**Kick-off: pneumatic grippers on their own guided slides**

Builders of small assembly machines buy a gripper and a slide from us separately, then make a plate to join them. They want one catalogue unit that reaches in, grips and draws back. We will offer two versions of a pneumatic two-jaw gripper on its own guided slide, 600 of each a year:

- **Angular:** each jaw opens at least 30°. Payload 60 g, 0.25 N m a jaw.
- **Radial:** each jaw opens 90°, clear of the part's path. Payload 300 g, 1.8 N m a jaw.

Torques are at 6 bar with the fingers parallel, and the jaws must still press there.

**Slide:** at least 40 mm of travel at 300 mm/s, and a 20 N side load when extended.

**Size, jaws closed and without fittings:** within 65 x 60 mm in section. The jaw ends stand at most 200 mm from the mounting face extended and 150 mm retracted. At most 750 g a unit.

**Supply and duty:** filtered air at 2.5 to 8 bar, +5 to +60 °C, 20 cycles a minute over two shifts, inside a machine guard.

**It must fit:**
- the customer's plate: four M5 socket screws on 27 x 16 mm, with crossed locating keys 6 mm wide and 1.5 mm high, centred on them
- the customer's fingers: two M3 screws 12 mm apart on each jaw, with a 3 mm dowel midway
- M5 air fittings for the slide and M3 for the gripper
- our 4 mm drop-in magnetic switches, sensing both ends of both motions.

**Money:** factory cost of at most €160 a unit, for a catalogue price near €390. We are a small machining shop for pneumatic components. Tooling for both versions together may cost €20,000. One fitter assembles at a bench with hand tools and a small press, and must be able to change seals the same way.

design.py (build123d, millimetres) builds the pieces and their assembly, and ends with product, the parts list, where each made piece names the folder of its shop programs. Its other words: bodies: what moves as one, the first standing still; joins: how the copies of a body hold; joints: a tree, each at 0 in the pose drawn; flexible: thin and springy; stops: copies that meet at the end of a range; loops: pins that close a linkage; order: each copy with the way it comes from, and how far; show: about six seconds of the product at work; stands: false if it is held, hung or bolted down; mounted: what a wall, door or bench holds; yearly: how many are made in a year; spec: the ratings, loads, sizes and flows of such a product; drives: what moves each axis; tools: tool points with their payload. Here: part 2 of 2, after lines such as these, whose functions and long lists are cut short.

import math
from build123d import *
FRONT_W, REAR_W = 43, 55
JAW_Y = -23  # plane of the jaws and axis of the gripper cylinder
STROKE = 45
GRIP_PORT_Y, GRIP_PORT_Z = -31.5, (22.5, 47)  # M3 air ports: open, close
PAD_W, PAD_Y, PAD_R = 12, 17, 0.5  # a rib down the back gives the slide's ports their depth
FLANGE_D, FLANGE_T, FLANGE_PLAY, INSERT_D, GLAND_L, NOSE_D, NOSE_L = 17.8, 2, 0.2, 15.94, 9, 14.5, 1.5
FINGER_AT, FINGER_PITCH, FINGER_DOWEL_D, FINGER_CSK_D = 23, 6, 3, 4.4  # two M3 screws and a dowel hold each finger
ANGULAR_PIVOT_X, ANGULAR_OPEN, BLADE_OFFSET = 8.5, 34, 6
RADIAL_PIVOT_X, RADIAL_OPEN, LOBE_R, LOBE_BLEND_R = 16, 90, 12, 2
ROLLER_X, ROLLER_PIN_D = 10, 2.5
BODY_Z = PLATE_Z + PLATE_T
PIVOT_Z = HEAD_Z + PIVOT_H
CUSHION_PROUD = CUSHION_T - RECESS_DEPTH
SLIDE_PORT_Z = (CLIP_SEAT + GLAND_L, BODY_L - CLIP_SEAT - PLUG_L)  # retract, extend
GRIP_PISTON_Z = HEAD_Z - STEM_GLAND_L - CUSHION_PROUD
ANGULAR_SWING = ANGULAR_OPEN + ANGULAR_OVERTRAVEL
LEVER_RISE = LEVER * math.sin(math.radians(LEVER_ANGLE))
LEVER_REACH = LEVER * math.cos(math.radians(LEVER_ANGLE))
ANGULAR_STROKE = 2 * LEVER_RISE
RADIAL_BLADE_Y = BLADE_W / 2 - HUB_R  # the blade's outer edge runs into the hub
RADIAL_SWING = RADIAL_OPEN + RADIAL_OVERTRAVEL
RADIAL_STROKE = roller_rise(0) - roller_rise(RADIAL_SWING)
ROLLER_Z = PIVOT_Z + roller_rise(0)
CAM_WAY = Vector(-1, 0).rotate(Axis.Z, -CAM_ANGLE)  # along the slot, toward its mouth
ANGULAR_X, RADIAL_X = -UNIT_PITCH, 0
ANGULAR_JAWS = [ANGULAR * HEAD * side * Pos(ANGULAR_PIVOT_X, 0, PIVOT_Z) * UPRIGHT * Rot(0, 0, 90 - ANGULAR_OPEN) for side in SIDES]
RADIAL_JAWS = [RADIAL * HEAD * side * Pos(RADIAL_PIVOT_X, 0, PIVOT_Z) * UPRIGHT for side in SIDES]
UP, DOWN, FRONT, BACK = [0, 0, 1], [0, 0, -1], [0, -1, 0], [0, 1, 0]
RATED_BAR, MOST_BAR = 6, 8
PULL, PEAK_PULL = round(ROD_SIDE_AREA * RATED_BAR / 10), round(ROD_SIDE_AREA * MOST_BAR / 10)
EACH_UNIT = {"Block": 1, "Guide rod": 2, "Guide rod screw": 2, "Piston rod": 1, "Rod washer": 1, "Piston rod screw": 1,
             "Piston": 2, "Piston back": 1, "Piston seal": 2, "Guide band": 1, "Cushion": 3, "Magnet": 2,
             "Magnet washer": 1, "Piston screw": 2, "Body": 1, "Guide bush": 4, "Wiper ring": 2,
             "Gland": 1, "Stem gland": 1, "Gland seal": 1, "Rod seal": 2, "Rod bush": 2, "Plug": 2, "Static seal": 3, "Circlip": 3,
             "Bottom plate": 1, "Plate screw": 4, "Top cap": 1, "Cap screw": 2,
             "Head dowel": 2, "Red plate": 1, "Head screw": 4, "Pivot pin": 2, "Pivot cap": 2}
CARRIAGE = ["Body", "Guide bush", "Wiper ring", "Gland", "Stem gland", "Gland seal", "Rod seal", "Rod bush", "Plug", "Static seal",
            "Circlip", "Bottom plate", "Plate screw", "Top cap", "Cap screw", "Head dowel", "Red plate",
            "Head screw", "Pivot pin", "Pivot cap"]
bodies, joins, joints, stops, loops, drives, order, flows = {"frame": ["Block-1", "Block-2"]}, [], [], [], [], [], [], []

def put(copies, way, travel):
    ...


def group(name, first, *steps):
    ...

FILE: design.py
def angular_linkage():
    """Bodies and joints of the angular jaws; the steps that make up the fork, and those that fit the jaws."""
    steps = []
    for k, (hand, side) in enumerate((("left", -1), ("right", 1)), 1):
        name = f"angular {hand} jaw"
        bodies[name] = [f"Angular jaw-{k}", f"Lever pin-{k}"]  # the pin turns freely in its jaw
        joints.append({"name": name, "type": "hinge", "on": "angular carriage", "moves": name,
                       "at": [ANGULAR_X + side * ANGULAR_PIVOT_X, JAW_Y, PIVOT_Z], "axis": [0, side, 0], "range": [-ANGULAR_SWING, 0]})
        loops.append({"between": ["angular piston", name], "type": "slot", "along": [1, 0, 0], "axis": BACK,
                      "at": [ANGULAR_X + side * (ANGULAR_PIVOT_X - LEVER_REACH), JAW_Y, PIVOT_Z + LEVER_RISE]})
        steps += [put(f"Angular jaw-{k}", [side, 0, 0], 24), put(f"Pivot pin-{k}", FRONT, 14), put(f"Lever pin-{k}", FRONT, 14)]
    return [], steps


def radial_linkage():
    """Bodies and joints of the radial jaws; the steps that make up the crosshead, and those that fit the jaws."""
    driver_steps, steps = [], []
    for k, (hand, side) in enumerate((("left", -1), ("right", 1)), 1):
        name, wheel, outward = f"radial {hand} jaw", f"{hand} roller", [-side * CAM_WAY.X, 0, -CAM_WAY.Y]
        centre = [RADIAL_X + side * ROLLER_X, JAW_Y, ROLLER_Z]
        bodies[name], bodies[wheel] = [f"Radial jaw-{k}"], [f"Roller-{k}"]
        bodies["radial piston"].append(f"Roller pin-{k}")
        joins.append([f"Roller pin-{k}", "Crosshead-1", "press"])
        joints.append({"name": name, "type": "hinge", "on": "radial carriage", "moves": name,
                       "at": [RADIAL_X + side * RADIAL_PIVOT_X, JAW_Y, PIVOT_Z], "axis": [0, side, 0], "range": [-RADIAL_SWING, 0]})
        joints.append({"name": wheel, "type": "hinge", "on": "radial piston", "moves": wheel, "at": centre, "axis": BACK})
        loops.append({"between": [name, wheel], "type": "slot", "along": outward, "axis": BACK, "at": centre})
        driver_steps += [put(f"Roller-{k}", [side, 0, 0], 8), put(f"Roller pin-{k}", FRONT, 12)]
        steps += [put(f"Radial jaw-{k}", outward, 22), put(f"Pivot pin-{EACH_UNIT['Pivot pin'] + k}", FRONT, 14)]
    return driver_steps, steps


def add_unit(index, kind, x, driver_copy, grip_stroke, grip_speed, linkage):
    """Everything that the two units have in common."""

    def one(piece, k=1):
        return f"{piece}-{index * EACH_UNIT[piece] + k}"

    def every(*pieces):
        return [one(piece, k + 1) for piece in pieces for k in range(EACH_UNIT[piece])]

    carriage, piston, slide, body = f"{kind} carriage", f"{kind} piston", f"{kind} slide", one("Body")
    front_shell, rear_shell, grip_stem = f"{kind.title()} shell-1", f"{kind.title()} shell-2", f"{kind.title()} stem-1"
    bodies[carriage] = every(*CARRIAGE) + [front_shell, rear_shell]
    bodies[piston] = [one(piece, 2) for piece in ("Piston", "Piston seal", "Cushion", "Magnet", "Piston screw")] + [one("Magnet washer"), grip_stem, driver_copy]
    driver_steps, jaw_steps = linkage()
    joins.extend([bush, body, "press"] for bush in every("Guide bush"))
    joins.extend([clip, body, "snap"] for clip in every("Circlip"))  # set and taken out with circlip pliers
    # Anaerobic sealant in each piston's pilot shuts the way from chamber to chamber along the screw.
    joins.extend([[one("Piston rod"), one("Piston", 1), "glue"], [grip_stem, one("Piston", 2), "glue"]])
    joins.extend([bush, gland, "press"] for bush, gland in zip(every("Rod bush"), every("Gland", "Stem gland")))
    joins.extend([pin, body, "press"] for pin in every("Head dowel"))
    joins.extend([cushion, half, "glue"] for cushion, half in zip(every("Cushion"), every("Piston", "Piston back")))
    joins.extend([pin, shell, "press"] for pin in every("Pivot pin") for shell in (front_shell, rear_shell))
    joins.extend([cap, front_shell, "glue"] for cap in every("Pivot cap"))
    joints.append({"name": slide, "type": "slide", "on": "frame", "moves": carriage, "at": [x, 0, BODY_Z], "axis": UP, "range": [-STROKE, 0]})
    joints.append({"name": piston, "type": "slide", "on": carriage, "moves": piston, "at": [x, JAW_Y, GRIP_PISTON_Z], "axis": UP, "range": [-grip_stroke, 0]})
    stops.extend([{"joint": slide, "at": 0, "between": [one("Gland"), one("Cushion", 1)]},
                  {"joint": slide, "at": -STROKE, "between": [one("Plug", 1), one("Cushion", 3)]},
                  {"joint": piston, "at": 0, "between": [one("Cushion", 2), one("Stem gland")]},
                  {"joint": piston, "at": -grip_stroke, "between": [driver_copy, one("Stem gland")]}])
    drives.extend([{"joint": slide, "by": [one("Piston", 1), body], "rated": PULL, "peak": PEAK_PULL, "speed": 300},
                   {"joint": piston, "by": [body, one("Piston", 2)], "rated": PULL, "peak": PEAK_PULL, "speed": grip_speed}])
    for z, inward in zip(SLIDE_PORT_Z, (1, -1)):
        flows.append({"of": "air", "bar": MOST_BAR, "in": [x, PAD_Y - 1, BODY_Z + z], "out": [x, NOSE_D / 2, BODY_Z + z + inward * CUSHION_PROUD / 2], "bore": 1})
    for z, chamber in zip(GRIP_PORT_Z, (BODY_Z + GRIP_PORT_Z[0], GRIP_PISTON_Z + CUSHION_PROUD / 2)):
        flows.append({"of": "air", "bar": MOST_BAR, "in": [x + FRONT_W / 2 - 1, GRIP_PORT_Y, BODY_Z + z],
                      "out": [x, JAW_Y - NOSE_D / 2, chamber], "bore": 1})

    def gland(k, copy, seal, inward):
        return group(f"{kind} gland {k}", copy, put(one("Rod seal", k), inward, 12), put(one("Rod bush", k), inward, 8), put(seal, inward, 10))

    def plug(k, inward):
        return group(f"{kind} plug {k}", one("Plug", k), put(one("Static seal", k + 1), inward, 8))

    def half(k, outward):
        return group(f"{kind} half {k}", one("Piston", k), put(one("Piston seal", k), outward, 6), put(one("Cushion", k), outward, 4))

    order.extend([
        put(one("Block"), UP, 5),
        put(every("Guide rod"), UP, 10),
        put(one("Rod washer"), UP, 16),
        # Rod, gland and piston are one cartridge, so that the rod's flats never pass its seal.
        group(f"{kind} slide piston", one("Piston rod"), gland(1, one("Gland"), one("Static seal", 1), UP), put(f"@{kind} gland 1", UP, 16),
              half(1, DOWN), put(f"@{kind} half 1", UP, 6), put(one("Magnet", 1), UP, 6),
              group(f"{kind} back", one("Piston back"), {"put": [one("Guide band")], "in_place": "wound"}, put(one("Cushion", 3), UP, 4)),
              put(f"@{kind} back", UP, 4), put(one("Piston screw", 1), UP, 20)),
        # So are head, stem gland and piston, which four screws set free. The linkage is laid up in the rear shell.
        group(f"{kind} driver", driver_copy, *driver_steps, put(grip_stem, [1, 0, 0], 18)),
        group(f"{kind} head", rear_shell, put(f"@{kind} driver", FRONT, 14), *jaw_steps, put(front_shell, FRONT, 10), put(every("Pivot cap"), FRONT, 4),
              gland(2, one("Stem gland"), one("Gland seal"), DOWN), put(f"@{kind} gland 2", DOWN, 20),
              half(2, UP), put(f"@{kind} half 2", DOWN, 6),
              put(one("Magnet", 2), DOWN, 6), put(one("Magnet washer"), DOWN, 4), put(one("Piston screw", 2), DOWN, 18)),
        group(carriage, body,
              put(every("Guide bush")[:2], DOWN, 45), put(every("Guide bush")[2:], DOWN, 25), put(every("Wiper ring"), DOWN, 5),
              put(f"@{kind} slide piston", DOWN, 30), put(one("Circlip", 1), DOWN, 72),
              plug(1, DOWN), put(f"@{kind} plug 1", UP, 16), put(one("Circlip", 2), UP, 6),
              put(every("Head dowel"), UP, 6), put(one("Red plate"), UP, 30),
              put(f"@{kind} head", UP, 60), put(every("Head screw"), UP, 36),
              plug(2, UP), put(f"@{kind} plug 2", DOWN, 16), put(one("Circlip", 3), DOWN, 6),
              put(one("Bottom plate"), DOWN, 72), put(every("Plate screw"), DOWN, 14),
              put(one("Top cap"), UP, 6), put(every("Cap screw"), UP, 12)),
        put("@" + carriage, UP, 110),
        # All three rods are tightened with the slide retracted, so that the carriage lines them up; the piston rod comes last.
        put(every("Guide rod screw"), DOWN, 25),
        put(one("Piston rod screw"), DOWN, 20)])


add_unit(0, "angular", ANGULAR_X, "Fork-1", ANGULAR_STROKE, 65, angular_linkage)
add_unit(1, "radial", RADIAL_X, "Crosshead-1", RADIAL_STROKE, 140, radial_linkage)


def made(folder, material, finish):
    return {"folder": folder, "material": material, "finish": finish}


def bought(name, material, finish, grams):
    return {"bought": name, "material": material, "finish": finish, "grams": grams}


def moves(slide=None, jaws=None, seconds=1):
    if jaws is None:
        return {"move": {"angular slide": -STROKE * slide, "radial slide": -STROKE * slide}, "seconds": seconds}
    return {"move": {"angular piston": -ANGULAR_STROKE * jaws, "radial piston": -RADIAL_STROKE * jaws}, "seconds": seconds}


# Supply: filtered air at 2.5 to 8 bar from two 5/2 valves a unit; the valves, the dump valve that stops it, hoses and switches belong to the host machine.
# Nothing holds slide or jaws without air, and both can pinch: they work inside the host machine's guard.
# Greased for life: bores, seals and rods with lithium soap grease NLGI 1; pins, rollers, slots and ways with MoS2 high-pressure grease.
# Slide: the M5 ports in the back (upper extends, lower retracts). Gripper: the M3 ports in the right side (lower opens, upper closes).
product = {
    "name": "Pneumatic angular and radial grippers on guided slides",
    "yearly": 600,  # of each; the two units are sold singly, and their blocks share no frame
    "pieces": {
        "Block": made("block", "aluminium 6061-T6", "#434343 anodised aluminium"),
        "Guide rod": made("guide_rod", "hardened shaft steel", "chrome"),
        "Piston rod": made("piston_rod", "stainless steel 303", "chrome"),
        "Piston": made("piston", "aluminium 6061-T6", "anodised aluminium"),
        "Piston back": made("piston_back", "aluminium 6061-T6", "anodised aluminium"),
        "Cushion": made("cushion", "rubber NBR", "black rubber"),
        "Body": made("body", "aluminium 6063-T6", "#42433f anodised aluminium"),
        "Gland": made("gland", "aluminium 6061-T6", "anodised aluminium"),
        "Stem gland": made("stem_gland", "aluminium 6061-T6", "anodised aluminium"),
        "Plug": made("plug", "aluminium 6061-T6", "anodised aluminium"),
        "Bottom plate": made("bottom_plate", "PA6-GF30", "#4a4842 plastic"),
        "Top cap": made("top_cap", "PA6-GF30", "#4a4842 plastic"),
        "Red plate": made("red_plate", "acetal (POM)", "#e0204f plastic"),
        "Pivot cap": made("pivot_cap", "PA6", "#e0204f plastic"),
        "Angular shell": made("angular_shell", "aluminium 6061-T6", "#50524f anodised aluminium"),
        "Radial shell": made("radial_shell", "aluminium 6061-T6", "#50524f anodised aluminium"),
        # Stems, fork and crosshead are cut from quenched and tempered bar, 42CrMo4+QT with a yield of 900 MPa
        "Angular stem": made("angular_stem", "alloy steel 42CrMo4", "chrome"),
        "Radial stem": made("radial_stem", "alloy steel 42CrMo4", "chrome"),
        "Fork": made("fork", "alloy steel 42CrMo4", "blackened steel"),
        "Crosshead": made("crosshead", "alloy steel 42CrMo4", "blackened steel"),
        "Angular jaw": made("angular_jaw", "stainless steel 420", "ground steel"),
        "Radial jaw": made("radial_jaw", "stainless steel 420", "ground steel"),
        # Every screw goes in with medium-strength thread locker: M5 to 5 N m, M3 to 0.7 N m, M2.5 to 0.6 N m
        "Guide rod screw": {"bought": "ISO4762 M5x16"},
        "Piston rod screw": {"bought": "ISO4762 M3x8"},
        "Rod washer": {"bought": "ISO7089 M3"},
        "Piston screw": {"bought": "ISO4762 M3x12"},
        "Head screw": {"bought": "ISO4762 M2.5x25", "finish": "blackened steel"},
        "Plate screw": {"bought": "ISO10642 M3x10"},
        "Cap screw": {"bought": "ISO7045 M3x8", "finish": "zinc steel"},
        "Piston seal": {"bought": "ORING 12x2", "material": "rubber NBR"},
        "Static seal": {"bought": "ORING 13x1.5", "material": "rubber NBR"},
        "Gland seal": {"bought": "ORING 15x1.5", "material": "rubber NBR"},
        "Wiper ring": bought("felt wiper ring 12 x 14 x 3, oil-soaked", "felt", "grey felt", 0.06),
        "Guide band": {**bought("piston guide strip 2.5 x 1.5, PTFE, cut for a bore of 16", "PTFE", "brown plastic", 0.37), "flexible": True},
        "Rod seal": bought("pneumatic rod seal 5 x 8 x 2.5, polyurethane u-cup, 10 bar", "polyurethane rubber 90 shore a", "blue rubber", 0.07),
        "Rod bush": bought("sintered bronze bush 5 x 9 x 5", "sintered bronze SINT-A50, oil-soaked", "bronze, brass-coloured", 1.45),
        "Guide bush": bought("polymer plain bush 12 x 14 x 20, ISO 3547 sizes", "PA6-GF30 with solid lubricant", "dark grey plastic", 1.15),
        "Magnet": bought("ring magnet 12 x 8 x 3, magnetised along, neodymium", "neodymium magnet", "nickel", 1.41),
        "Magnet washer": bought("large or penny washer ISO7093 M3, 9 x 0.8, zinc steel", "mild steel", "zinc steel", 0.35),
        "Circlip": {**bought("bore circlip DIN 472 18 x 1, groove 19 x 1.1", "spring steel", "blackened spring steel", 0.74), "flexible": True},
        "Pivot pin": bought("hardened dowel pin 3 m6 x 10, steel, ISO 8734", "hardened steel, 60 HRC", "ground steel", 0.55),
        "Lever pin": bought("hardened dowel pin 3 m6 x 10, steel, ISO 8734", "hardened steel, 60 HRC", "ground steel", 0.55),
        "Roller": bought("hardened drill bush 2.55 x 5 x 6, DIN 179 A, ground", "hardened steel, 62 HRC", "ground steel", 0.67),
        "Roller pin": bought("hardened dowel pin 2.5 m6 x 10, steel, ISO 8734", "hardened steel, 60 HRC", "ground steel", 0.39),
        "Head dowel": bought("hardened dowel pin 2 m6 x 8, steel, ISO 8734", "hardened steel, 60 HRC", "ground steel", 0.2),
    },
    "bodies": bodies, "joins": joins, "joints": joints, "stops": stops, "loops": loops, "drives": drives, "order": order,
    "tools": [{"on": "Angular jaw-2", "at": list((ANGULAR_JAWS[1] * Pos(FINGER_AT, -BLADE_OFFSET)).position), "payload_kg": 0.06},
              {"on": "Radial jaw-2", "at": list((RADIAL_JAWS[1] * Pos(FINGER_AT, RADIAL_BLADE_Y)).position), "payload_kg": 0.3}],
    "show": [moves(jaws=1), moves(slide=1), moves(jaws=0), moves(slide=0), moves(jaws=1), moves(jaws=0)],
    "stands": False, "mounted": ["Block-1", "Block-2"],
    "spec": {"grams": 615 + 640,
             "flows": flows,
             "work": [{"drive": "angular piston", "by": "fluid", "out": "angular right jaw", "travel": ANGULAR_SWING, "newtons": 250, "rated": PULL},
                      {"drive": "radial piston", "by": "fluid", "out": "radial right jaw", "travel": RADIAL_OPEN, "newtons": 400, "rated": PULL}],
             "loads": [*[{"in": body, "bar": MOST_BAR} for body in ("Body-1", "Body-2")], *[{"on": body, "newtons": 20, "way": FRONT} for body in ("Body-1", "Body-2")],
                       {"joint": "angular right jaw", "newton_metres": 0.25}, {"joint": "radial right jaw", "newton_metres": 1.8}],
             "mates": [["Body-1", "M5"], ["Body-1", "M3"], ["Body-2", "M5"], ["Body-2", "M3"]]},
}
